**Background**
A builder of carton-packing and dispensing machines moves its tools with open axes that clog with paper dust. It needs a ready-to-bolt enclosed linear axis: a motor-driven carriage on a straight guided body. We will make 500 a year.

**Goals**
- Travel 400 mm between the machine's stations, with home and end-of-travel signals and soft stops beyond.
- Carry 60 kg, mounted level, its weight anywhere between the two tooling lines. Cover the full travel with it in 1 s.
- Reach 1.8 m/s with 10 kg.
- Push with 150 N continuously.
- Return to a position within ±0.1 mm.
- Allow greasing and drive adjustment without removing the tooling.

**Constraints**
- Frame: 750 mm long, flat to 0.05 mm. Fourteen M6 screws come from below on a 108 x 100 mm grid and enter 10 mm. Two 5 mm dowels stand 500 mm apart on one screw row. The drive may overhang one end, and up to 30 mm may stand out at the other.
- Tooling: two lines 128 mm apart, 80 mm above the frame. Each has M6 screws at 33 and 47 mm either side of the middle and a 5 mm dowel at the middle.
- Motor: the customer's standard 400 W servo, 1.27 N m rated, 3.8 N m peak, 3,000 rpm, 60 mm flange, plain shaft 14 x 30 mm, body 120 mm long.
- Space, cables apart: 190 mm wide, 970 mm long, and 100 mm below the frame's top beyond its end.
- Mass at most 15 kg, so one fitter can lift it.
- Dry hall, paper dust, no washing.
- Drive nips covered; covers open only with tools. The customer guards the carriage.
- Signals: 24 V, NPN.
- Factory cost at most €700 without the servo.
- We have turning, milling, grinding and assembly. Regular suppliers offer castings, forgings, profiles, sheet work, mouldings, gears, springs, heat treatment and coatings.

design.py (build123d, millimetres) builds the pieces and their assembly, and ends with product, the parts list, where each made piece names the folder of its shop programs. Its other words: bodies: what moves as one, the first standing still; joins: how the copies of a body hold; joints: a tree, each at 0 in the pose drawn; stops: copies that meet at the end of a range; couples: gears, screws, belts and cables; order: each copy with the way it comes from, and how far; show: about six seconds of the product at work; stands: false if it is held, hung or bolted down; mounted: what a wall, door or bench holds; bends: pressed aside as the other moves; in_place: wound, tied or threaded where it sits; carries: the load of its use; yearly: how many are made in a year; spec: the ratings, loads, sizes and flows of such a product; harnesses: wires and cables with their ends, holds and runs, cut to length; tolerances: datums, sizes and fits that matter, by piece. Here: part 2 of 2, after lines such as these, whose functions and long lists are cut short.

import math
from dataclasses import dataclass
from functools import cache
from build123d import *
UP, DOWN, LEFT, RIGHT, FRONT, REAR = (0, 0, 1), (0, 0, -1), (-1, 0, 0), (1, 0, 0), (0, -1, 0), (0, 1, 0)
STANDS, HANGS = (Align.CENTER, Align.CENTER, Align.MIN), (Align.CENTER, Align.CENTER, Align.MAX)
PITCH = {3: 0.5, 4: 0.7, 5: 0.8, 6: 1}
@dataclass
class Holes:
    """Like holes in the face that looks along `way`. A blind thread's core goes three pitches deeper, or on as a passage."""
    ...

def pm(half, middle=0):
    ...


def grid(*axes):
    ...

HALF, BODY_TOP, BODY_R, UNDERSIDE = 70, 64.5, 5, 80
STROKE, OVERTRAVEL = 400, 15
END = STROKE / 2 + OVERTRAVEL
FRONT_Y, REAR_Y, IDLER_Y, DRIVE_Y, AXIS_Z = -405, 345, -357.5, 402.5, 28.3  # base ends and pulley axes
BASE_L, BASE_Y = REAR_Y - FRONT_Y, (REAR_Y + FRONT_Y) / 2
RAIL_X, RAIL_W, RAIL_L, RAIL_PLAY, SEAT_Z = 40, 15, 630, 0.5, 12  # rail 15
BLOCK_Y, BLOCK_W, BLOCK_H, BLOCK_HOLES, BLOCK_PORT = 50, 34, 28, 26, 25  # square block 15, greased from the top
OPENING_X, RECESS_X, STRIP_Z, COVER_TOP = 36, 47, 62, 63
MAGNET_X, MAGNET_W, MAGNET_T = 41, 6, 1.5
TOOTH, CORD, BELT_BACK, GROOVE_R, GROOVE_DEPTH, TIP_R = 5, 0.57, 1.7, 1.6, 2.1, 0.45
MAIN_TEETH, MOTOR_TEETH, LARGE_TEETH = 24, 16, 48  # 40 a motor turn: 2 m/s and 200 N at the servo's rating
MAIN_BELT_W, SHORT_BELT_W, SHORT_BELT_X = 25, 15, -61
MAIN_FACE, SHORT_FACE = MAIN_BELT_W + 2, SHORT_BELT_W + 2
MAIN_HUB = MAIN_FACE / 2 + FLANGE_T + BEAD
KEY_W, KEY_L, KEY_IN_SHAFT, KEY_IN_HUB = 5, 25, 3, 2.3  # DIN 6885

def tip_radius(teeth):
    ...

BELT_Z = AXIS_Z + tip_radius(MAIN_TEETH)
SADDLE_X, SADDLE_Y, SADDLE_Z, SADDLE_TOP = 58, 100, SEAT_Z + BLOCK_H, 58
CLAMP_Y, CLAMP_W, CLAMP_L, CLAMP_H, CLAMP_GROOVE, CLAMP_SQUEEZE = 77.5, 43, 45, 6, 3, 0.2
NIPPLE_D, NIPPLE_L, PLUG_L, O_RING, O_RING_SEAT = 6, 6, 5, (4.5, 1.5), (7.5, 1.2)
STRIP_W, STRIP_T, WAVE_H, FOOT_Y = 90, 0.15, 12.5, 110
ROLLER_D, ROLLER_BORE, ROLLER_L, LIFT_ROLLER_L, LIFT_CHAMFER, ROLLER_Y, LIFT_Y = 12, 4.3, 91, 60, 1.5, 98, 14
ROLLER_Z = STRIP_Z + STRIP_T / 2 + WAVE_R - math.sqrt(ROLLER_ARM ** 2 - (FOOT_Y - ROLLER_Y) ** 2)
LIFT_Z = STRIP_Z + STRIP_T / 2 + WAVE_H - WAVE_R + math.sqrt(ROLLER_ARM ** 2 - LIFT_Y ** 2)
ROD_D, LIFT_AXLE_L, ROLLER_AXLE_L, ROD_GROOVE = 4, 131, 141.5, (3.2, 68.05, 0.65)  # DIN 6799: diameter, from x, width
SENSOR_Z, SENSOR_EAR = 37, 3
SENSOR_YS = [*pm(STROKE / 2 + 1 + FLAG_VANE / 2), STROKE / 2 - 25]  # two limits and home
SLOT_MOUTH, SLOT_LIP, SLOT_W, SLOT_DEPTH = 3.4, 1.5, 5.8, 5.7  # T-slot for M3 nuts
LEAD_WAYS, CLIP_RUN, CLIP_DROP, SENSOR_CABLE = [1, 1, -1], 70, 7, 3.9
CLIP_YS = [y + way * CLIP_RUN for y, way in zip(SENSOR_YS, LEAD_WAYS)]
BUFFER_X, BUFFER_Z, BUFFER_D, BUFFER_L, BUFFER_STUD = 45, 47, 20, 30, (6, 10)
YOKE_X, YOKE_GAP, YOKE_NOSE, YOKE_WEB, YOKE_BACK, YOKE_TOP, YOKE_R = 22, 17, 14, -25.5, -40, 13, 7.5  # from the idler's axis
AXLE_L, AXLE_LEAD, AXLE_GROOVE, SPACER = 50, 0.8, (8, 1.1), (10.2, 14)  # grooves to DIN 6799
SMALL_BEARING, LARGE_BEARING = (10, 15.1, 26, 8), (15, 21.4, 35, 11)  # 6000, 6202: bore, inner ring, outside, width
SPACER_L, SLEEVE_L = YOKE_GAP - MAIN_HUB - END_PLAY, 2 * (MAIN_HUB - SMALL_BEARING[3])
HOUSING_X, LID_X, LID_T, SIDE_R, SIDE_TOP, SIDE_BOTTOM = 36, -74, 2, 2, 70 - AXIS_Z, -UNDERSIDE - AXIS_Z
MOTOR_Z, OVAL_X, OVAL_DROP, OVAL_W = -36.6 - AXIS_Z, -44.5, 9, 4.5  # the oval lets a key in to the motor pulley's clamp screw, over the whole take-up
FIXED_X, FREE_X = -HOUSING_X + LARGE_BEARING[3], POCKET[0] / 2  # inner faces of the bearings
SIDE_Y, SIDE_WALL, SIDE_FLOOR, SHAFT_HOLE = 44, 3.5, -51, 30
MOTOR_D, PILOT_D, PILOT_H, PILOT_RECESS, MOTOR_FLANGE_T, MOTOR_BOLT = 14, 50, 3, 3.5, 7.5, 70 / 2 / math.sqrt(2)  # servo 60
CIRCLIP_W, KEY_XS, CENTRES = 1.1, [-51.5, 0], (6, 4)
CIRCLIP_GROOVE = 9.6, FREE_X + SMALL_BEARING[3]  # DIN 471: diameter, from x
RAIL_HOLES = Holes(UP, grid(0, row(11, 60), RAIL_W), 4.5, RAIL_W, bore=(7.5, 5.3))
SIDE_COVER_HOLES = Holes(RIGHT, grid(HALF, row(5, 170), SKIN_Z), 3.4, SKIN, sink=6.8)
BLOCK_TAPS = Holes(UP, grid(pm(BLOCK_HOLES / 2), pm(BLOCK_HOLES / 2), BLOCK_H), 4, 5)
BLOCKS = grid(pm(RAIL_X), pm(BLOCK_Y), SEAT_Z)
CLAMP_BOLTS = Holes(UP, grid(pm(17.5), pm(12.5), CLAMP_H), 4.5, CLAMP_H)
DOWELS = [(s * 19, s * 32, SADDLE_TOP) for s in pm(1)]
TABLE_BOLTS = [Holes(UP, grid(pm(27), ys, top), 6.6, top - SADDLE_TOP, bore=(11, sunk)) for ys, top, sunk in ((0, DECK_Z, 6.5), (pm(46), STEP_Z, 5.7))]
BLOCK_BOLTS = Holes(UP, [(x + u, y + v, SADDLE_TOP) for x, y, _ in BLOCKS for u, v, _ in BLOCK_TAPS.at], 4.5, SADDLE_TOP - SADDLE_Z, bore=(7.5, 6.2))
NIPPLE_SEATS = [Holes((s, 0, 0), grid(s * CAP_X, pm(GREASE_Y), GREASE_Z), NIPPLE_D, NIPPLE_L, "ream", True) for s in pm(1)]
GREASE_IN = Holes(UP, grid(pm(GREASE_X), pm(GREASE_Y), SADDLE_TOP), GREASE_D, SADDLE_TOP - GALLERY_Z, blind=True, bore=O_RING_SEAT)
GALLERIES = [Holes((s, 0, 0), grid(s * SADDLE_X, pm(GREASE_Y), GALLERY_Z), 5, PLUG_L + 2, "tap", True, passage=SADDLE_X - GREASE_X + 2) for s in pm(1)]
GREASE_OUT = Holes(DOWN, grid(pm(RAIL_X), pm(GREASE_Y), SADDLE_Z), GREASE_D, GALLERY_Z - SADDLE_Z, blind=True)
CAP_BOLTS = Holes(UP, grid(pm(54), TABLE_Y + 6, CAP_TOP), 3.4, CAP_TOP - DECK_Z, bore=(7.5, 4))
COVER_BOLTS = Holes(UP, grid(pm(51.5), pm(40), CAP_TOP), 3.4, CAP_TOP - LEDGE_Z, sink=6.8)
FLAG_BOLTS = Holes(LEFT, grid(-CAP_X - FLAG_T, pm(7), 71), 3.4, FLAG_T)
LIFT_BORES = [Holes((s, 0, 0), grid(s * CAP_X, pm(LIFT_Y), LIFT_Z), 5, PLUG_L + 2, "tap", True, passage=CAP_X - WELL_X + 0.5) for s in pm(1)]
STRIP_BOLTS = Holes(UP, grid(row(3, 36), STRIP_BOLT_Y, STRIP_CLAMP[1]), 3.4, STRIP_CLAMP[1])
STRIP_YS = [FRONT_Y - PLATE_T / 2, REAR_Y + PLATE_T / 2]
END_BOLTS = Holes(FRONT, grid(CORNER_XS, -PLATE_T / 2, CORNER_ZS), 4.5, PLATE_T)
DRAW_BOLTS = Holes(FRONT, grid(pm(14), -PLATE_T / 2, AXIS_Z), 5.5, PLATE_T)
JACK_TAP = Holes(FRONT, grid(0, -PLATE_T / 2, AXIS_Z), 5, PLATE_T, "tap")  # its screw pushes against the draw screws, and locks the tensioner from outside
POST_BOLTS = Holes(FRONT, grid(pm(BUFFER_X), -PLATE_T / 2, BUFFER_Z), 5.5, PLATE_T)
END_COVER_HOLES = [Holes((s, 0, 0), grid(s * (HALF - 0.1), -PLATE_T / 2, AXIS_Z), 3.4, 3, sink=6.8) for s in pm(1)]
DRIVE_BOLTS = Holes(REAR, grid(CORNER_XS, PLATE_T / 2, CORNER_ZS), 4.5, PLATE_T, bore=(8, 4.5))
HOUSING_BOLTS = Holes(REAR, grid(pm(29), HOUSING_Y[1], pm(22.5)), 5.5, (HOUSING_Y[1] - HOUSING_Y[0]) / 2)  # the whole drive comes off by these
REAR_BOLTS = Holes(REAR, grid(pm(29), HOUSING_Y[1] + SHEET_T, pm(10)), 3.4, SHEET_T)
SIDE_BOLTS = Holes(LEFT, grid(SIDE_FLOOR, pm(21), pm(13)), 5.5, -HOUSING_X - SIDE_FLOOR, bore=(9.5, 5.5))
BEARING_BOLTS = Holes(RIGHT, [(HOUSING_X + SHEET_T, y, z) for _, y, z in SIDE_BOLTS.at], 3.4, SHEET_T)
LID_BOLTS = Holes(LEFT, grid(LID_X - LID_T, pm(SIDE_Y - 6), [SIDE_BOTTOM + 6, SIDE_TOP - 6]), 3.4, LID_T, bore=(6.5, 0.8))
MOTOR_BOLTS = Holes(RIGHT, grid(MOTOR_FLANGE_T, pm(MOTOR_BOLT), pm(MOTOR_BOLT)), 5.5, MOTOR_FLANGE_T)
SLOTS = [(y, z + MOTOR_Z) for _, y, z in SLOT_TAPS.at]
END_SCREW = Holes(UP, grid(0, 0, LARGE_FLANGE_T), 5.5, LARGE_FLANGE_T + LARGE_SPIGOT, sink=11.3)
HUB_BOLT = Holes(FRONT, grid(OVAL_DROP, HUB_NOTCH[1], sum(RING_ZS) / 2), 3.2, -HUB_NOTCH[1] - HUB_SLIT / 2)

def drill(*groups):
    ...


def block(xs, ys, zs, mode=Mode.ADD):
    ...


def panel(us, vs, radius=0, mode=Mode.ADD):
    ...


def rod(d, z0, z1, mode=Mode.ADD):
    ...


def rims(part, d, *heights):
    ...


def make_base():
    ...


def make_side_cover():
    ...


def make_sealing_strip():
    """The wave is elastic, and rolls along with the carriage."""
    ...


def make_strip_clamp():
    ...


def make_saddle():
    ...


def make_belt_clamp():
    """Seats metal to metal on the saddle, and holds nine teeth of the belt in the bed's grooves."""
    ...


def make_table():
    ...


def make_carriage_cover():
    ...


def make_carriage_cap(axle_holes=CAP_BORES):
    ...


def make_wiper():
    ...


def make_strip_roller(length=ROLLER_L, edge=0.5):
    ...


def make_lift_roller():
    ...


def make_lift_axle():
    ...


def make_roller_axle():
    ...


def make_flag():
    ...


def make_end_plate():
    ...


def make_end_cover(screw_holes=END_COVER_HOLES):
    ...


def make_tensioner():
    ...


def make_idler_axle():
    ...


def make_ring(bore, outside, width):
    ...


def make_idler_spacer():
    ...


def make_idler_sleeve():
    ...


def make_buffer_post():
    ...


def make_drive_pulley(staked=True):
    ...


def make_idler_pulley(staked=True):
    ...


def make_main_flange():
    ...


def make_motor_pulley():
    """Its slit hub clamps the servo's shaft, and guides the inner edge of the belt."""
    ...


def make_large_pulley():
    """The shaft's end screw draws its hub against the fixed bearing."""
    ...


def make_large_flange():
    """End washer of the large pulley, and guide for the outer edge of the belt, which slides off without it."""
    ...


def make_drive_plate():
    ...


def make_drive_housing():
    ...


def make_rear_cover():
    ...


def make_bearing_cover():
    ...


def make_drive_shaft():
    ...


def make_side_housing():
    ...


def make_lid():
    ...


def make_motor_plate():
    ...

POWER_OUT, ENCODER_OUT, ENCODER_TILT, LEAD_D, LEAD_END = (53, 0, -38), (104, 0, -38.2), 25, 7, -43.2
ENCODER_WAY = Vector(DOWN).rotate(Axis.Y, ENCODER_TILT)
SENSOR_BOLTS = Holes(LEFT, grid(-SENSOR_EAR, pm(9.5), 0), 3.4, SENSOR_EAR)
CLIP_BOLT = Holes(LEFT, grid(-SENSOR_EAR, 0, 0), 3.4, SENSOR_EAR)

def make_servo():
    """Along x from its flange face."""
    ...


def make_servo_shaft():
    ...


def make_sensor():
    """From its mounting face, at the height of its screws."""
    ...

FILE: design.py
def rail_section(play=0.0):
    edge, waist = RAIL_W / 2 + play, 5 + play
    with BuildSketch() as section:
        Polygon((0, 0), (edge, 0), (edge, 4.5), (waist, 7), (waist, 9), (edge, 11.5), (edge, 14), (edge - 1, RAIL_W + play), (0, RAIL_W + play), align=None)
        mirror(about=Plane.YZ)
    return section.sketch


def make_rail():
    with BuildPart() as rail:
        with BuildSketch(Plane.XZ):
            add(rail_section())
        extrude(amount=RAIL_L / 2, both=True)
        drill(RAIL_HOLES)
    return rail.part


def make_ball_block():
    with BuildPart() as runner:
        block(pm(BLOCK_W / 2), pm(19.7), (4.3, BLOCK_H))
        block(pm(16.7), pm(30.7), (4.3, BLOCK_H - 0.5))
        with Locations(Plane((0, 30.7, 22), z_dir=REAR)):
            rod(5, 0, 1)  # plug in the end port
        with Locations((0, -BLOCK_PORT)):
            rod(10, BLOCK_H - 1, BLOCK_H)  # top port
        with BuildSketch(Plane.XZ):
            add(rail_section(0.04))
        extrude(amount=31, both=True, mode=Mode.SUBTRACT)
        drill(BLOCK_TAPS, Holes(UP, grid(0, -BLOCK_PORT, BLOCK_H), 2, BLOCK_H - RAIL_W, bore=O_RING_SEAT))
    return runner.part


def make_belt(teeth, other_teeth, centres, width):
    """Round a pulley at the origin and another along x."""
    def loop(out):
        a, b = tip_radius(teeth) + out, tip_radius(other_teeth) + out
        sin = (a - b) / centres
        cos = math.sqrt(1 - sin * sin)
        with BuildLine() as line:
            first = ThreePointArc((a * sin, a * cos), (-a, 0), (a * sin, -a * cos))
            second = ThreePointArc((centres + b * sin, -b * cos), (centres + b, 0), (centres + b * sin, b * cos))
            Line(first @ 1, second @ 0)
            Line(second @ 1, first @ 0)
        return line.wire()

    back, cord, land = loop(BELT_BACK), loop(CORD), loop(0)
    count, start = round(cord.length / TOOTH), cord.param_at_point((-tip_radius(teeth) - CORD, 0))
    roots = loop(GROOVE_R - GROOVE_DEPTH)
    places = [roots.closest_points(cord @ ((start + k / count) % 1))[0] for k in range(count)]
    with BuildPart() as belt:
        with BuildSketch():
            add(Face(back, [land]))
            with Locations(*places):
                Circle(GROOVE_R - 0.15)
        extrude(amount=width / 2, both=True)
    return belt.part


def make_magnet_strip():
    with BuildPart() as strip:
        Box(MAGNET_W, BASE_L, MAGNET_T, align=HANGS)
    return strip.part


def make_buffer():
    with BuildPart() as buffer:
        rod(BUFFER_D, 0, BUFFER_L)
        fillet(rims(buffer, BUFFER_D, BUFFER_L), 2)
        rod(BUFFER_STUD[0], -BUFFER_STUD[1], 0)
    return buffer.part


def make_nipple():
    with BuildPart() as nipple:
        rod(NIPPLE_D + 0.03, -NIPPLE_L, 0)  # tight in its reamed seat
        Cone(1.2, 2.2, 1, align=HANGS, mode=Mode.SUBTRACT)
        with Locations((0, 0, -1.7)):
            Sphere(1.25)
    return nipple.part


def make_o_ring():
    with BuildPart() as ring:
        Torus(sum(O_RING) / 2, O_RING[1] / 2)
    return ring.part


def make_cable_clip():
    """From its mounting face, at the height of its screw."""
    with BuildPart() as clip:
        with BuildSketch(Plane.XZ):
            panel((-SENSOR_EAR, 0), (-CLIP_DROP, 3))
            with Locations((-SENSOR_EAR, -CLIP_DROP)):
                Circle(SENSOR_EAR)
                Circle(SENSOR_CABLE / 2, mode=Mode.SUBTRACT)
        extrude(amount=4, both=True)
        drill(CLIP_BOLT)
    return clip.part


def make_key():
    with BuildPart() as key:
        with BuildSketch():
            SlotOverall(KEY_L, KEY_W)
        extrude(amount=KEY_W)
    return key.part


KEY = make_key()


@cache
def make_screw(d, length, head="cap"):
    across, high, key = {"cap": ({3: 5.5, 4: 7, 5: 8.5, 6: 10}[d], d, max(d - 1, 2.5)), "low": (2 * d, 0.8, d / 2), "pan": (5.6, 2.2, d / 2),
                         "sunk": (2.24 * d, 0, d / 2 + 0.5), "set": (d, 0, d / 2)}[head]
    with BuildPart() as screw:
        rod(d, -length, 0)
        if head == "sunk":
            Cone(d / 2, across / 2, (across - d) / 2, align=HANGS)
        if high:
            rod(across, 0, high)
            fillet(rims(screw, across, high), 1.2 if head == "pan" else d / 10)
        with BuildSketch(Plane.XY.offset(high)):
            RegularPolygon(key / 2, 6, major_radius=False)
        extrude(amount=-d / 2, mode=Mode.SUBTRACT)
    return screw.part


@cache
def make_nut(d, flats, high):
    with BuildPart() as nut:
        with BuildSketch():
            RegularPolygon(flats / 2, 6, major_radius=False)
            Circle(d / 2, mode=Mode.SUBTRACT)
        extrude(amount=high)
        chamfer(nut.edges().filter_by(Plane.XY).filter_by(GeomType.LINE), 0.2)
    return nut.part


@cache
def make_pin(d, length):
    with BuildPart() as pin:
        rod(d, 0, length)
        chamfer(pin.edges().filter_by(GeomType.CIRCLE), d / 10)
    return pin.part


def make_clip(groove, outside, gap, thick=1):
    with BuildPart() as clip:
        add(make_ring(groove, outside, thick))
        block((0, outside), pm(gap / 2), (0, thick), Mode.SUBTRACT)
    return clip.part


# ---------------------------------------------------------------- assembly
def at(x=0, y=0, z=0):
    return Pos(x, y, z + UNDERSIDE)


def seats(place, *groups):
    """Where the screws in these holes of a placed piece bear."""
    return [place * Plane(p, z_dir=h.way).location * Pos(0, 0, -h.bore[1] - 0.04 * bool(h.sink)) for h in groups for p in h.at]


ACROSS, BOTH_WAYS = Rot(Y=90), [Rot(), Rot(Z=180)]
END_PLATE, DRIVE_PLATE = at(y=STRIP_YS[0]), at(y=STRIP_YS[1])
IDLER, DRIVE, MOTOR = at(0, IDLER_Y, AXIS_Z), at(0, DRIVE_Y, AXIS_Z), at(0, DRIVE_Y, AXIS_Z + MOTOR_Z)
SERVO = MOTOR * Pos(X=-HOUSING_X)
ROLLERS, LIFTS = [at(0, -y, ROLLER_Z) * ACROSS for y in pm(ROLLER_Y)], [at(0, y, LIFT_Z) * ACROSS for y in pm(LIFT_Y)]

if __name__ == "__main__":
    side_cover, rail, ball_block, clamp, cap = make_side_cover(), make_rail(), make_ball_block(), make_belt_clamp(), make_carriage_cap()
    roller, sensor, buffer, post, magnet = make_strip_roller(), make_sensor(), make_buffer(), make_buffer_post(), make_magnet_strip()
    m4x20, m5x20, low_m3, sunk_m3 = make_screw(4, 20), make_screw(5, 20), make_screw(3, 8, "low"), make_screw(3, 8, "sunk")
    sensors = [at(-HALF, y, SENSOR_Z) for y in SENSOR_YS]
    clips = [at(-HALF, y, SENSOR_Z) for y in CLIP_YS]
    slot_seats = [s for places, bolts in ((sensors, SENSOR_BOLTS), (clips, CLIP_BOLT)) for place in places for s in seats(place, bolts)]
    strip_clamps = [at(0, y, STRIP_Z + STRIP_T) * BOTH_WAYS[y < 0] for y in STRIP_YS]
    cap_seats = [s for turn in BOTH_WAYS for s in seats(at() * turn, CAP_BOLTS)]
    small_bearings = [IDLER * Pos(X=-MAIN_HUB) * ACROSS, IDLER * Pos(X=MAIN_HUB - SMALL_BEARING[3]) * ACROSS, DRIVE * Pos(X=FREE_X) * ACROSS]
    keys = [DRIVE * Pos(KEY_XS[0], 0, -MOTOR_D / 2), DRIVE * Pos(KEY_XS[1], 0, -LARGE_BEARING[0] / 2)]
    slots = [DRIVE * Pos(SIDE_FLOOR, y, z) * Rot(Y=-90) for y, z in SLOTS]
    short_plane = Pos(X=SHORT_BELT_X) * ACROSS
    large_flange = DRIVE * Pos(X=SHORT_BELT_X - SHORT_FACE / 2) * Rot(Y=-90)
    assembly = Compound(children=[
        at() * make_base(),  # Base-1
        *[at(x, 0, SEAT_Z) * rail for x in pm(RAIL_X)],  # Rail
        *[s * m4x20 for x in pm(RAIL_X) for s in seats(at(x, 0, SEAT_Z), RAIL_HOLES)],  # Rail screw
        *[at(x, y, z) * BOTH_WAYS[y < 0] * ball_block for x, y, z in BLOCKS],  # Ball block
        *[at(y=BASE_Y) * turn * side_cover for turn in BOTH_WAYS],  # Side cover
        *[s * sunk_m3 for turn in BOTH_WAYS for s in seats(at(y=BASE_Y) * turn, SIDE_COVER_HOLES)],  # Side cover screw
        *[at(-x, BASE_Y, STRIP_Z) * magnet for x in pm(MAGNET_X)],  # Magnet strip
        at() * make_sealing_strip(),  # Sealing strip-1
        *[place * make_strip_clamp() for place in strip_clamps],  # Strip clamp
        *[s * low_m3 for place in strip_clamps for s in seats(place, STRIP_BOLTS)],  # Strip screw
        at() * make_saddle(),  # Saddle-1
        *[s * Pos(Z=-0.5) * make_screw(5, PLUG_L, "set") for s in seats(at(), *GALLERIES, *LIFT_BORES)],  # Plug screw
        *[at(x, y, z - O_RING_SEAT[1] / 2) * make_o_ring() for x, y, z in GREASE_OUT.at + GREASE_IN.at],  # O-ring
        *[s * make_screw(4, 16) for s in seats(at(), BLOCK_BOLTS)],  # Block screw
        *[at(0, y, BELT_Z) * clamp for y in pm(CLAMP_Y)],  # Belt clamp
        *[s * make_screw(4, 16) for y in pm(CLAMP_Y) for s in seats(at(0, y, BELT_Z), CLAMP_BOLTS)],  # Clamp screw
        *[at(x, y, z - 7) * make_pin(5, 12) for x, y, z in DOWELS],  # Dowel
        at() * make_table(),  # Table-1
        *[s * make_screw(6, 20) for s in seats(at(), *TABLE_BOLTS)],  # Table screw
        *[s * make_nipple() for s in seats(at(), *NIPPLE_SEATS)],  # Grease nipple
        *[place * make_lift_roller() for place in LIFTS],  # Lift roller
        *[place * Pos(Z=-LIFT_AXLE_L / 2) * make_lift_axle() for place in LIFTS],  # Lift axle
        *[at() * turn * cap for turn in BOTH_WAYS],  # Carriage cap
        *[s * make_ring(3.2, 7, 0.5) for s in cap_seats],  # Cap washer
        *[s * Pos(Z=0.5) * make_screw(3, 8) for s in cap_seats],  # Cap screw
        *[at() * turn * make_wiper() for turn in BOTH_WAYS],  # Wiper
        *[place * roller for place in ROLLERS],  # Strip roller
        *[place * make_roller_axle() for place in ROLLERS],  # Roller axle
        *[place * Rot(X=turn) * Pos(Z=ROD_GROOVE[1]) * Rot(Z=180) * make_clip(ROD_GROOVE[0], 7, 2.7, 0.6) for place in ROLLERS for turn in (0, 180)],  # Roller clip
        at() * make_carriage_cover(),  # Carriage cover-1
        *[s * sunk_m3 for s in seats(at(), COVER_BOLTS)],  # Carriage cover screw
        at() * make_flag(),  # Flag-1
        *[s * low_m3 for s in seats(at(), FLAG_BOLTS)],  # Flag screw
        *[place * sensor for place in sensors],  # Sensor
        *[s * low_m3 for s in slot_seats],  # Sensor screw
        *[s * Pos(Z=-SENSOR_EAR - SLOT_LIP - 2.4) * Rot(Z=90) * make_nut(3, 5.5, 2.4) for s in slot_seats],  # Sensor nut
        *[place * make_cable_clip() for place in clips],  # Cable clip
        END_PLATE * make_end_plate(),  # End plate-1
        *[s * m4x20 for s in seats(END_PLATE, END_BOLTS) + seats(DRIVE_PLATE, DRIVE_BOLTS)],  # Corner screw
        *[at(x, FRONT_Y, BUFFER_Z) * Rot(X=-90) * post for x in pm(BUFFER_X)],  # Buffer post
        *[s * m5x20 for s in seats(END_PLATE, POST_BOLTS)],  # Post screw
        *[at(x, s * REAR_Y, BUFFER_Z) * Rot(X=s * 90) * buffer for s in pm(1) for x in pm(BUFFER_X)],  # Buffer
        at(y=FRONT_Y) * make_end_cover(),  # End cover-1
        *[s * sunk_m3 for s in seats(at(y=FRONT_Y), *END_COVER_HOLES)],  # End cover screw
        IDLER * make_tensioner(),  # Tensioner-1
        *[s * make_screw(5, 30) for s in seats(END_PLATE, DRAW_BOLTS)],  # Draw screw
        IDLER * Pos(Y=YOKE_BACK - 25) * Rot(X=90) * make_screw(5, 25, "set"),  # Jack screw-1
        *[s * make_nut(5, 8, 2.7) for s in seats(END_PLATE, JACK_TAP)],  # Locknut
        IDLER * ACROSS * make_idler_pulley(),  # Idler pulley-1
        IDLER * ACROSS * make_idler_axle(),  # Idler axle-1
        *[IDLER * turn * Pos(X=MAIN_HUB) * ACROSS * make_idler_spacer() for turn in BOTH_WAYS],  # Idler spacer
        IDLER * Pos(X=-SLEEVE_L / 2) * ACROSS * make_idler_sleeve(),  # Idler sleeve-1
        *[IDLER * turn * Pos(X=YOKE_X) * ACROSS * make_clip(AXLE_GROOVE[0], 16, 6.5) for turn in BOTH_WAYS],  # E-clip
        *[place * make_ring(*SMALL_BEARING[:2], SMALL_BEARING[3]) for place in small_bearings],  # Small bearing inner
        *[place * make_ring(SMALL_BEARING[1] + 0.1, *SMALL_BEARING[2:]) for place in small_bearings],  # Small bearing outer
        DRIVE * Pos(X=-HOUSING_X) * ACROSS * make_ring(*LARGE_BEARING[:2], LARGE_BEARING[3]),  # Large bearing inner-1
        DRIVE * Pos(X=-HOUSING_X) * ACROSS * make_ring(LARGE_BEARING[1] + 0.1, *LARGE_BEARING[2:]),  # Large bearing outer-1
        DRIVE * Pos(X=CIRCLIP_GROOVE[1]) * ACROSS * make_clip(CIRCLIP_GROOVE[0], 13.2, 1.5),  # Small circlip-1
        DRIVE_PLATE * make_drive_plate(),  # Drive plate-1
        DRIVE * make_drive_housing(),  # Drive housing-1
        *[s * make_screw(5, 90) for s in seats(DRIVE, HOUSING_BOLTS)],  # Drive screw
        *[s * m5x20 for s in seats(DRIVE, SIDE_BOLTS)],  # Housing screw
        DRIVE * make_rear_cover(),  # Rear cover-1
        *[s * low_m3 for s in seats(DRIVE, REAR_BOLTS)],  # Rear cover screw
        DRIVE * make_bearing_cover(),  # Bearing cover-1
        *[s * low_m3 for s in seats(DRIVE, BEARING_BOLTS)],  # Bearing cover screw
        DRIVE * ACROSS * make_drive_shaft(),  # Drive shaft-1
        *[place * Pos(Z=KEY_IN_SHAFT - KEY_W) * KEY for place in keys],  # Key
        DRIVE * ACROSS * make_drive_pulley(),  # Drive pulley-1
        DRIVE * Rot(X=-90) * Pos(Z=LARGE_BEARING[0] / 2 + 8) * make_screw(4, 8, "set"),  # Set screw-1
        *[axis * turn * Pos(X=MAIN_FACE / 2) * ACROSS * make_main_flange() for axis in (IDLER, DRIVE) for turn in BOTH_WAYS],  # Main flange
        DRIVE * Rot(Z=180) * Plane.YZ.location * make_belt(MAIN_TEETH, MAIN_TEETH, DRIVE_Y - IDLER_Y, MAIN_BELT_W),  # Main belt-1
        DRIVE * make_side_housing(),  # Side housing-1
        DRIVE * make_lid(),  # Lid-1
        *[s * low_m3 for s in seats(DRIVE, LID_BOLTS)],  # Lid screw
        DRIVE * short_plane * make_large_pulley(),  # Large pulley-1
        large_flange * make_large_flange(),  # Large flange-1
        *[s * make_screw(5, 16, "sunk") for s in seats(large_flange, END_SCREW)],  # End screw
        DRIVE * short_plane * make_belt(LARGE_TEETH, MOTOR_TEETH, -MOTOR_Z, SHORT_BELT_W),  # Short belt-1
        MOTOR * short_plane * make_motor_pulley(),  # Motor pulley-1
        *[s * make_screw(3, 16) for s in seats(MOTOR * short_plane, HUB_BOLT)],  # Hub screw
        SERVO * make_motor_plate(),  # Motor plate-1
        *[place * make_ring(4.3, 9, 0.8) for place in slots],  # Washer
        *[place * Pos(Z=0.8) * make_screw(4, 12) for place in slots],  # Slot screw
        SERVO * make_servo(),  # Servo motor-1
        SERVO * ACROSS * make_servo_shaft(),  # Servo shaft-1
        *[s * make_screw(5, 16) for s in seats(SERVO, MOTOR_BOLTS)],  # Motor screw
    ])


def copies(name, last, first=1):
    return [f"{name}-{k}" for k in range(first, last + 1)]


def put(what, way, travel=60):
    return {"put": what if isinstance(what, list) else [what], "from": way, "travel": travel}


def made(material, finish, *names, **more):
    return {name: {"folder": name.lower().replace(" ", "_"), "material": material, "finish": finish, **more} for name in names}


def bought(what, *names, **more):
    return {name: {"bought": what, **more} for name in names}


def stud(d, length):
    return [{"male": True, "d": d, "pitch": PITCH[d], "from": [0, 0, 0], "to": [0, 0, -length]}]


def motor_lead(name, kind, outlet, way, amps, **cores):
    """A lead of the servo."""
    start, length = SERVO.position + Vector(outlet), (LEAD_END - outlet[2]) / way.Z
    return {"name": name, "runs": [["motor", round(length, 1), "amplifier"]],
            "ends": {"motor": {"on": "Servo motor-1", "by": "lead", "at": start, "out": way},
                     "amplifier": {"by": "open", "at": start + way * length, "out": -way}},
            "cables": [{"kind": kind, "d": LEAD_D, "from": "motor", "to": "amplifier",
                        "cores": [[net, str(k), str(k), colour, amps] for k, (net, colour) in enumerate(cores.items(), 1)]}]}


def sensor_lead(k, name):
    """A plug-in lead, clipped to the T-slot; the open end goes on to the machine's controller"""
    way = LEAD_WAYS[k - 1]
    place = lambda x, run, z: at(x - HALF, SENSOR_YS[k - 1] + way * run, SENSOR_Z + z).position
    cores = {"+24V": "brown", "L": "pink", name: "black", "0V": "blue"}
    return {"name": name, "runs": [["pins", 71, "clip", 42, "controller"]],
            "ends": {"pins": {"on": f"Sensor-{k}", "by": "KK 4", "at": place(-7, 0, -12.6), "out": DOWN, "exit": [0, way, 0], "row": RIGHT},
                     "controller": {"by": "open", "at": place(-14, CLIP_RUN + 40, -CLIP_DROP), "out": [0, -way, 0]}},
            "holds": {"clip": {"by": f"Cable clip-{k}", "at": place(-SENSOR_EAR, CLIP_RUN, -CLIP_DROP), "along": [0, way, 0]}},
            "cables": [{"kind": "4x0.14 grey cable", "d": SENSOR_CABLE, "from": "pins", "to": "controller",
                        "cores": [[net, str(n), str(n), colour, 0.1] for n, (net, colour) in enumerate(cores.items(), 1)]}]}


PER_DEGREE = MAIN_TEETH * TOOTH / 360
MOTOR_DEGREES = LARGE_TEETH / MOTOR_TEETH / PER_DEGREE  # for 1 mm of travel
ROLLER_COPIES = copies("Strip roller", 2) + copies("Lift roller", 2)
SERVO_TYPE = "AC servo motor 60 frame 220 V 400 W 1.27 Nm 3000 rpm, high inertia 0.67 kg cm2, plain shaft, with encoder and leads"

product = {
    "name": "Enclosed timing belt linear module",
    "yearly": 500,
    "pieces": {
        **made("aluminium 6063-T6", "aluminium", "Base", "Side cover"),
        **made("aluminium 6061-T6", "aluminium", "Saddle", "Table", "Belt clamp", "End plate", "Tensioner", "Buffer post", "Drive plate", "Drive housing",
               "Side housing", "Lid", "Motor plate", "Large pulley", "Motor pulley", "Main flange", "Large flange"),
        **made("aluminium 6061-T6", "aluminium", "Idler pulley", "Drive pulley", set=True),
        **made("aluminium 5052-H32", "aluminium", "Carriage cover", "Rear cover", "Bearing cover"),
        **made("stainless steel 304", "stainless steel", "Flag", "Strip clamp"),
        **made("stainless steel 303", "stainless steel", "Roller axle", "Lift axle"),
        **made("steel C45", "blackened steel", "Drive shaft", "Idler axle", "Idler spacer", "Idler sleeve"),
        **made("acetal (POM)", "white plastic", "Carriage cap", "Strip roller", "Lift roller"),
        **made("ABS", "white plastic", "End cover"),
        **made("felt", "white felt", "Wiper"),
        **bought("magnetic stainless cover band 90 x 0.15, slit with rounded edges, cut to 764", "Sealing strip",
                 material="stainless spring steel 301", finish="stainless steel", grams=81, flexible=True),
        **bought(SERVO_TYPE, "Servo motor", material="aluminium", finish="light grey paint", grams=1230),
        **bought(SERVO_TYPE, "Servo shaft", material="steel", finish="steel", grams=70),
        **bought("linear guide rail 15 x 630", "Rail", material="hardened steel", finish="steel", grams=915),
        **bought("linear guide ball block 15, square, with top grease port", "Ball block", material="hardened steel", finish="steel", grams=180,
                 threads=[{"male": False, "d": 4, "pitch": PITCH[4], "from": [x, y, z], "to": [x, y, z - BLOCK_TAPS.depth]} for x, y, z in BLOCK_TAPS.at]),
        **bought("timing belt HTD 5M x 25, steel cords, open, cut to 1530", "Main belt", material="rubber PU", finish="white rubber", grams=158),
        **bought("timing belt HTD 300-5M-15", "Short belt", material="rubber CR", finish="black rubber", grams=17),
        **bought("slot photo sensor 5 mm, NPN, 5 to 24 V, four-pin connector", "Sensor", material="PBT", finish="light grey plastic", grams=3),
        **bought("flexible magnet strip 6 x 1.5 x 750", "Magnet strip", material="bonded ferrite", finish="black rubber", grams=24),
        **bought("polyurethane buffer 20 x 30, 90 Shore A, with M6 stud", "Buffer", material="rubber PU", finish="black rubber", grams=16, threads=stud(*BUFFER_STUD)),
        **bought("drive-in flush grease nipple 6 x 6 with ball valve", "Grease nipple", material="brass", finish="brass", grams=1),
        **bought("ORING 4.5x1.5", "O-ring", material="rubber NBR"),
        **bought("screw-on cable clip for 4 mm", "Cable clip", material="PA6", finish="light grey plastic", grams=0.4),
        **bought("BEARING 6000", "Small bearing inner", "Small bearing outer", order_as="6000-2RS C3, sealed and greased"),  # C3 for the idler's tight seats
        **bought("BEARING 6202", "Large bearing inner", "Large bearing outer", order_as="6202-2RS, sealed and greased"),
        **bought("parallel key DIN 6885 A 5x5x25", "Key", material="steel", finish="steel", grams=5),
        **bought("circlip DIN 471 10x1", "Small circlip", material="spring steel", finish="blackened steel", grams=0.4, flexible=True),
        **bought("DIN6799 3.2", "Roller clip"),
        **bought("DIN6799 8", "E-clip"),
        **bought("ultra-low head socket screw M3x8", "Strip screw", "Flag screw", "Sensor screw", "Rear cover screw", "Bearing cover screw", "Lid screw",
                 material="stainless steel", finish="stainless steel", grams=0.6, threads=stud(3, 8)),
        **bought("ISO10642 M3x8", "Side cover screw", "Carriage cover screw", "End cover screw", finish="zinc steel"),
        **bought("ISO10642 M5x16", "End screw"),
        **bought("ISO4762 M3x8", "Cap screw"),
        **bought("ISO4762 M3x16", "Hub screw"),
        **bought("ISO4762 M4x12", "Slot screw"),
        **bought("ISO4762 M4x16", "Block screw", "Clamp screw"),
        **bought("ISO4762 M4x20", "Rail screw", "Corner screw"),
        **bought("ISO4762 M5x16", "Motor screw", finish="zinc steel"),
        **bought("ISO4762 M5x20", "Post screw", "Housing screw"),
        **bought("ISO4762 M5x30", "Draw screw"),
        **bought("ISO4762 M5x90", "Drive screw"),
        **bought("ISO4762 M6x20", "Table screw"),
        **bought("ISO4026 M4x8", "Set screw"),
        **bought("ISO4026 M5x5", "Plug screw"),
        **bought("ISO4026 M5x25", "Jack screw"),
        **bought("ISO4032 M3", "Sensor nut"),
        **bought("ISO4035 M5", "Locknut"),
        **bought("ISO7089 M3", "Cap washer"),
        **bought("ISO7089 M4", "Washer"),
        **bought("ISO2338 5x12", "Dowel"),
    },
    "bodies": {
        "frame": ["Base-1"],
        "rotor": ["Servo shaft-1", "Motor pulley-1", "Hub screw-1"],
        "shaft": ["Drive shaft-1", "Drive pulley-1", "Large pulley-1", "Large flange-1", "End screw-1", "Small circlip-1", "Large bearing inner-1",
                  "Small bearing inner-3", "Set screw-1", *copies("Key", 2), *copies("Main flange", 4, 3)],
        "idler": ["Idler pulley-1", *copies("Main flange", 2), *copies("Small bearing outer", 2)],
        "carriage": ["Saddle-1", "Table-1", "Carriage cover-1", "Flag-1", *copies("Ball block", 4), *copies("Block screw", 16), *copies("Belt clamp", 2),
                     *copies("Clamp screw", 8), *copies("Dowel", 2), *copies("Table screw", 6), *copies("Carriage cap", 2), *copies("Cap screw", 4),
                     *copies("Cap washer", 4), *copies("Wiper", 2), *copies("Roller axle", 2), *copies("Roller clip", 4), *copies("Lift axle", 2),
                     *copies("Plug screw", 8), *copies("O-ring", 8), *copies("Grease nipple", 4), *copies("Carriage cover screw", 4), *copies("Flag screw", 2)],
        **{f"roller {k}": [roller] for k, roller in enumerate(ROLLER_COPIES, 1)},
    },
    "joins": [  # besides these, all screws in pulleys and carriage go in with threadlocker, which also seals the plugs
        *[[f"Main flange-{k}", "Idler pulley-1" if k < 3 else "Drive pulley-1", "stake"] for k in range(1, 5)],
        ["Motor pulley-1", "Servo shaft-1", "clamp"],
        *[[f"Magnet strip-{k}", f"Side cover-{k}", "glue"] for k in (1, 2)],
        *[[f"Roller clip-{k}", f"Roller axle-{(k + 1) // 2}", "snap"] for k in range(1, 5)],
        *[[nipple, "Table-1", "press"] for nipple in copies("Grease nipple", 4)],
        *[[dowel, "Saddle-1", "press"] for dowel in copies("Dowel", 2)],
        *[[ring, "Idler pulley-1", "press"] for ring in copies("Small bearing outer", 2)],
        ["Small bearing inner-3", "Drive shaft-1", "press"], ["Large bearing inner-1", "Drive shaft-1", "press"],
        ["Small circlip-1", "Drive shaft-1", "snap"],
        *[[clip, "Idler axle-1", "snap"] for clip in copies("E-clip", 2)],
    ],
    "joints": [
        {"name": "motor", "type": "hinge", "on": "frame", "moves": "rotor", "at": SERVO.position, "axis": LEFT, "range": pm(END * MOTOR_DEGREES)},
        {"name": "shaft", "type": "hinge", "on": "frame", "moves": "shaft", "at": DRIVE.position, "axis": LEFT},
        {"name": "idler", "type": "hinge", "on": "frame", "moves": "idler", "at": IDLER.position, "axis": LEFT},
        {"name": "travel", "type": "slide", "on": "frame", "moves": "carriage", "at": at(z=SADDLE_Z).position, "axis": REAR, "range": pm(END)},
        *[{"name": f"roller {k}", "type": "hinge", "on": "carriage", "moves": f"roller {k}", "at": p.position, "axis": LEFT} for k, p in enumerate(ROLLERS + LIFTS, 1)],
    ],
    # The limits trip 14 before the buffers. These may give 15 with all else clear, and take about 50 J: the rated load at 1.2 m/s
    "stops": [{"joint": "travel", "at": -END, "between": ["Saddle-1", "Buffer-1"]}, {"joint": "travel", "at": END, "between": ["Saddle-1", "Buffer-3"]}],
    "couples": [
        {"follows": "shaft", "drive": "motor", "between": ["Large pulley-1", "Motor pulley-1"], "belt": "Short belt-1", "ratio": MOTOR_TEETH / LARGE_TEETH},
        {"follows": "idler", "drive": "shaft", "between": ["Idler pulley-1", "Drive pulley-1"], "belt": "Main belt-1"},
        # The saddle holds the belt's two ends, and each pulls the carriage one way
        {"follows": "travel", "drive": "shaft", "between": ["Saddle-1", "Drive pulley-1"], "belt": "Main belt-1", "ratio": PER_DEGREE},
        *[{"follows": f"roller {k}", "drive": "travel", "between": [roller, "Sealing strip-1"], "friction": True} for k, roller in enumerate(ROLLER_COPIES, 1)],
    ],
    "bends": [["Sealing strip-1", guide] for guide in ROLLER_COPIES + copies("Wiper", 2) + copies("Carriage cap", 2)],
    "order": [
        {"put": ["Base-1"]},
        put(copies("Rail", 2), UP), put(copies("Rail screw", 22), UP),
        put(["Ball block-1", "Ball block-3"], FRONT, 400), put(["Ball block-2", "Ball block-4"], REAR, 340),
        put(copies("Sensor nut", 9), REAR, 590),
        {"group": "idler", "steps": [
            {"put": ["Idler pulley-1"]}, put("Main flange-1", RIGHT), put("Main flange-2", LEFT),
            put(["Small bearing inner-1", "Small bearing outer-1"], LEFT), put("Idler sleeve-1", RIGHT),
            put(["Small bearing inner-2", "Small bearing outer-2"], RIGHT),
            put("Idler spacer-1", RIGHT), put("Idler spacer-2", LEFT), put("Tensioner-1", FRONT), put("Idler axle-1", RIGHT), put(copies("E-clip", 2), UP)]},
        put("@idler", FRONT, 90),
        {"group": "end", "steps": [
            {"put": ["End plate-1"]}, put(copies("Buffer post", 2), REAR), put(copies("Post screw", 2), FRONT), put(copies("Buffer", 2), REAR)]},
        put("@end", FRONT, 100), put(copies("Corner screw", 4), FRONT), put(copies("Draw screw", 2), FRONT),
        {"group": "rear end", "steps": [{"put": ["Drive plate-1"]}, put(copies("Buffer", 4, 3), FRONT)]},
        put("@rear end", REAR), put(copies("Corner screw", 8, 5), REAR),
        {"group": "drive pulley", "steps": [{"put": ["Drive pulley-1"]}, put("Main flange-3", RIGHT), put("Main flange-4", LEFT)]},
        {"group": "shaft", "steps": [{"put": ["Drive shaft-1"]}, put(["Large bearing inner-1", "Large bearing outer-1"], LEFT), put(copies("Key", 2), DOWN)]},
        {"group": "motor", "steps": [
            {"put": ["Servo motor-1", "Servo shaft-1"]}, put("Motor pulley-1", LEFT), put("Hub screw-1", FRONT),
            put("Motor plate-1", LEFT), put(copies("Motor screw", 4), RIGHT, 130)]},
        {"group": "drive", "steps": [
            {"put": ["Drive housing-1"]}, put("@drive pulley", REAR), put("@shaft", LEFT, 80), put("Set screw-1", REAR),
            put(["Small bearing inner-3", "Small bearing outer-3"], RIGHT), put("Small circlip-1", RIGHT),
            put("Bearing cover-1", RIGHT), put(copies("Bearing cover screw", 4), RIGHT),
            put("Side housing-1", LEFT), put(copies("Housing screw", 4), LEFT), put("Large pulley-1", LEFT),
            put("@motor", RIGHT), put(copies("Washer", 4), LEFT), put(copies("Slot screw", 4), LEFT),
            put("Short belt-1", LEFT),  # slid on with the motor raised in its slots, then drawn tight
            put("Large flange-1", LEFT), put("End screw-1", LEFT), put("Lid-1", LEFT), put(copies("Lid screw", 4), LEFT)]},
        put("@drive", REAR), put(copies("Drive screw", 4), REAR, 100),
        {"group": "saddle", "steps": [{"put": ["Saddle-1"]}, put(copies("Plug screw", 2), LEFT), put(copies("Plug screw", 4, 3), RIGHT), put(copies("Dowel", 2), UP)]},
        put(copies("O-ring", 4), UP), put("@saddle", UP), put(copies("Block screw", 16), UP),
        # The belt's ends are laid in the saddle's grooves and clamped; then the draw screws are tightened to 600 N a span, and the jack screw locks them
        {"put": ["Main belt-1"], "in_place": "threaded"}, put(copies("Belt clamp", 2), UP), put(copies("Clamp screw", 8), UP),
        put("Jack screw-1", FRONT), put("Locknut-1", FRONT), put("Rear cover-1", REAR), put(copies("Rear cover screw", 4), REAR),
        put("Side cover-1", RIGHT), put(copies("Side cover screw", 5), RIGHT), put("Side cover-2", LEFT), put(copies("Side cover screw", 10, 6), LEFT),
        {"group": "table", "steps": [
            {"put": ["Table-1"]}, put(copies("Grease nipple", 2), LEFT), put(copies("Grease nipple", 4, 3), RIGHT), put(copies("Plug screw", 6, 5), LEFT),
            put(copies("Lift roller", 2), UP), put(copies("Lift axle", 2), RIGHT, 145), put(copies("Plug screw", 8, 7), RIGHT)]},
        put(copies("Magnet strip", 2), UP), put(copies("O-ring", 8, 5), UP), put("@table", UP), put(copies("Table screw", 6), UP),
        *[{"group": f"cap {k}", "steps": [
            {"put": [f"Carriage cap-{k}"]}, put(f"Wiper-{k}", DOWN), put(f"Strip roller-{k}", DOWN), put(f"Roller axle-{k}", RIGHT, 150),
            put(copies("Roller clip", 2 * k, 2 * k - 1), DOWN)]} for k in (1, 2)],
        # The strip is laid over the open table, the caps press it down, and it is clamped where it then lies
        put("Sealing strip-1", UP), put("@cap 1", UP), put("@cap 2", UP), put(copies("Cap washer", 4), UP), put(copies("Cap screw", 4), UP),
        put(copies("Strip clamp", 2), UP), put(copies("Strip screw", 6), UP),
        put("Carriage cover-1", UP), put(copies("Carriage cover screw", 4), UP),
        put("End cover-1", FRONT), put("End cover screw-1", LEFT), put("End cover screw-2", RIGHT),
        put("Flag-1", LEFT), put(copies("Flag screw", 2), LEFT), put(copies("Sensor", 3) + copies("Cable clip", 3), LEFT), put(copies("Sensor screw", 9), LEFT),
    ],
    "harnesses": [
        motor_lead("Motor power", "4x0.75 grey cable", POWER_OUT, Vector(DOWN), 2.8, U="red", V="white", W="black", PE="green-yellow"),
        motor_lead("Encoder", "4x0.25 screened grey cable", ENCODER_OUT, ENCODER_WAY, 0.2, VCC="red", GND="black", DATA_P="blue", DATA_N="white"),
        sensor_lead(1, "Front limit"), sensor_lead(2, "Rear limit"), sensor_lead(3, "Home"),
    ],
    "show": [{"move": {"motor": STROKE / 2 * MOTOR_DEGREES}, "seconds": 1.5}, {"move": {"motor": -STROKE / 2 * MOTOR_DEGREES}, "seconds": 3},
             {"move": {"motor": 0}, "seconds": 1.5}],
    "carries": [{"on": ["Table-1"], "newtons": 600}],  # mounted level; upright use needs a motor with a brake
    "stands": False,
    "mounted": ["Base-1"],
    "tolerances": {piece: {"features": [{"at": [x, y, z + into], "size": "H7", "position": 0.02} for x, y, z in DOWELS]}
                   for piece, into in zip(("Saddle", "Table"), pm(3))},
    "spec": {"size": [167, 880, 160], "grams": 12900, "volts": 220, "watts": 400,
             "work": [{"drive": "motor", "by": "motor", "out": "travel", "travel": STROKE, "newtons": 150, "rated": 1270}],
             "loads": [{"joint": "motor", "newton_metres": 3.8}],
             "mates": [["Servo motor-1", "servo 60", SERVO.position, RIGHT], ["Motor plate-1", "servo 60 input"], ["Rail-1", "rail 15"], ["Base-1", "rail bed 15"],
                       ["Ball block-1", "square block 15 top"], ["Saddle-1", "square block 15 table"], ["Table-1", "M6"], ["Base-1", "M6"]]},
}
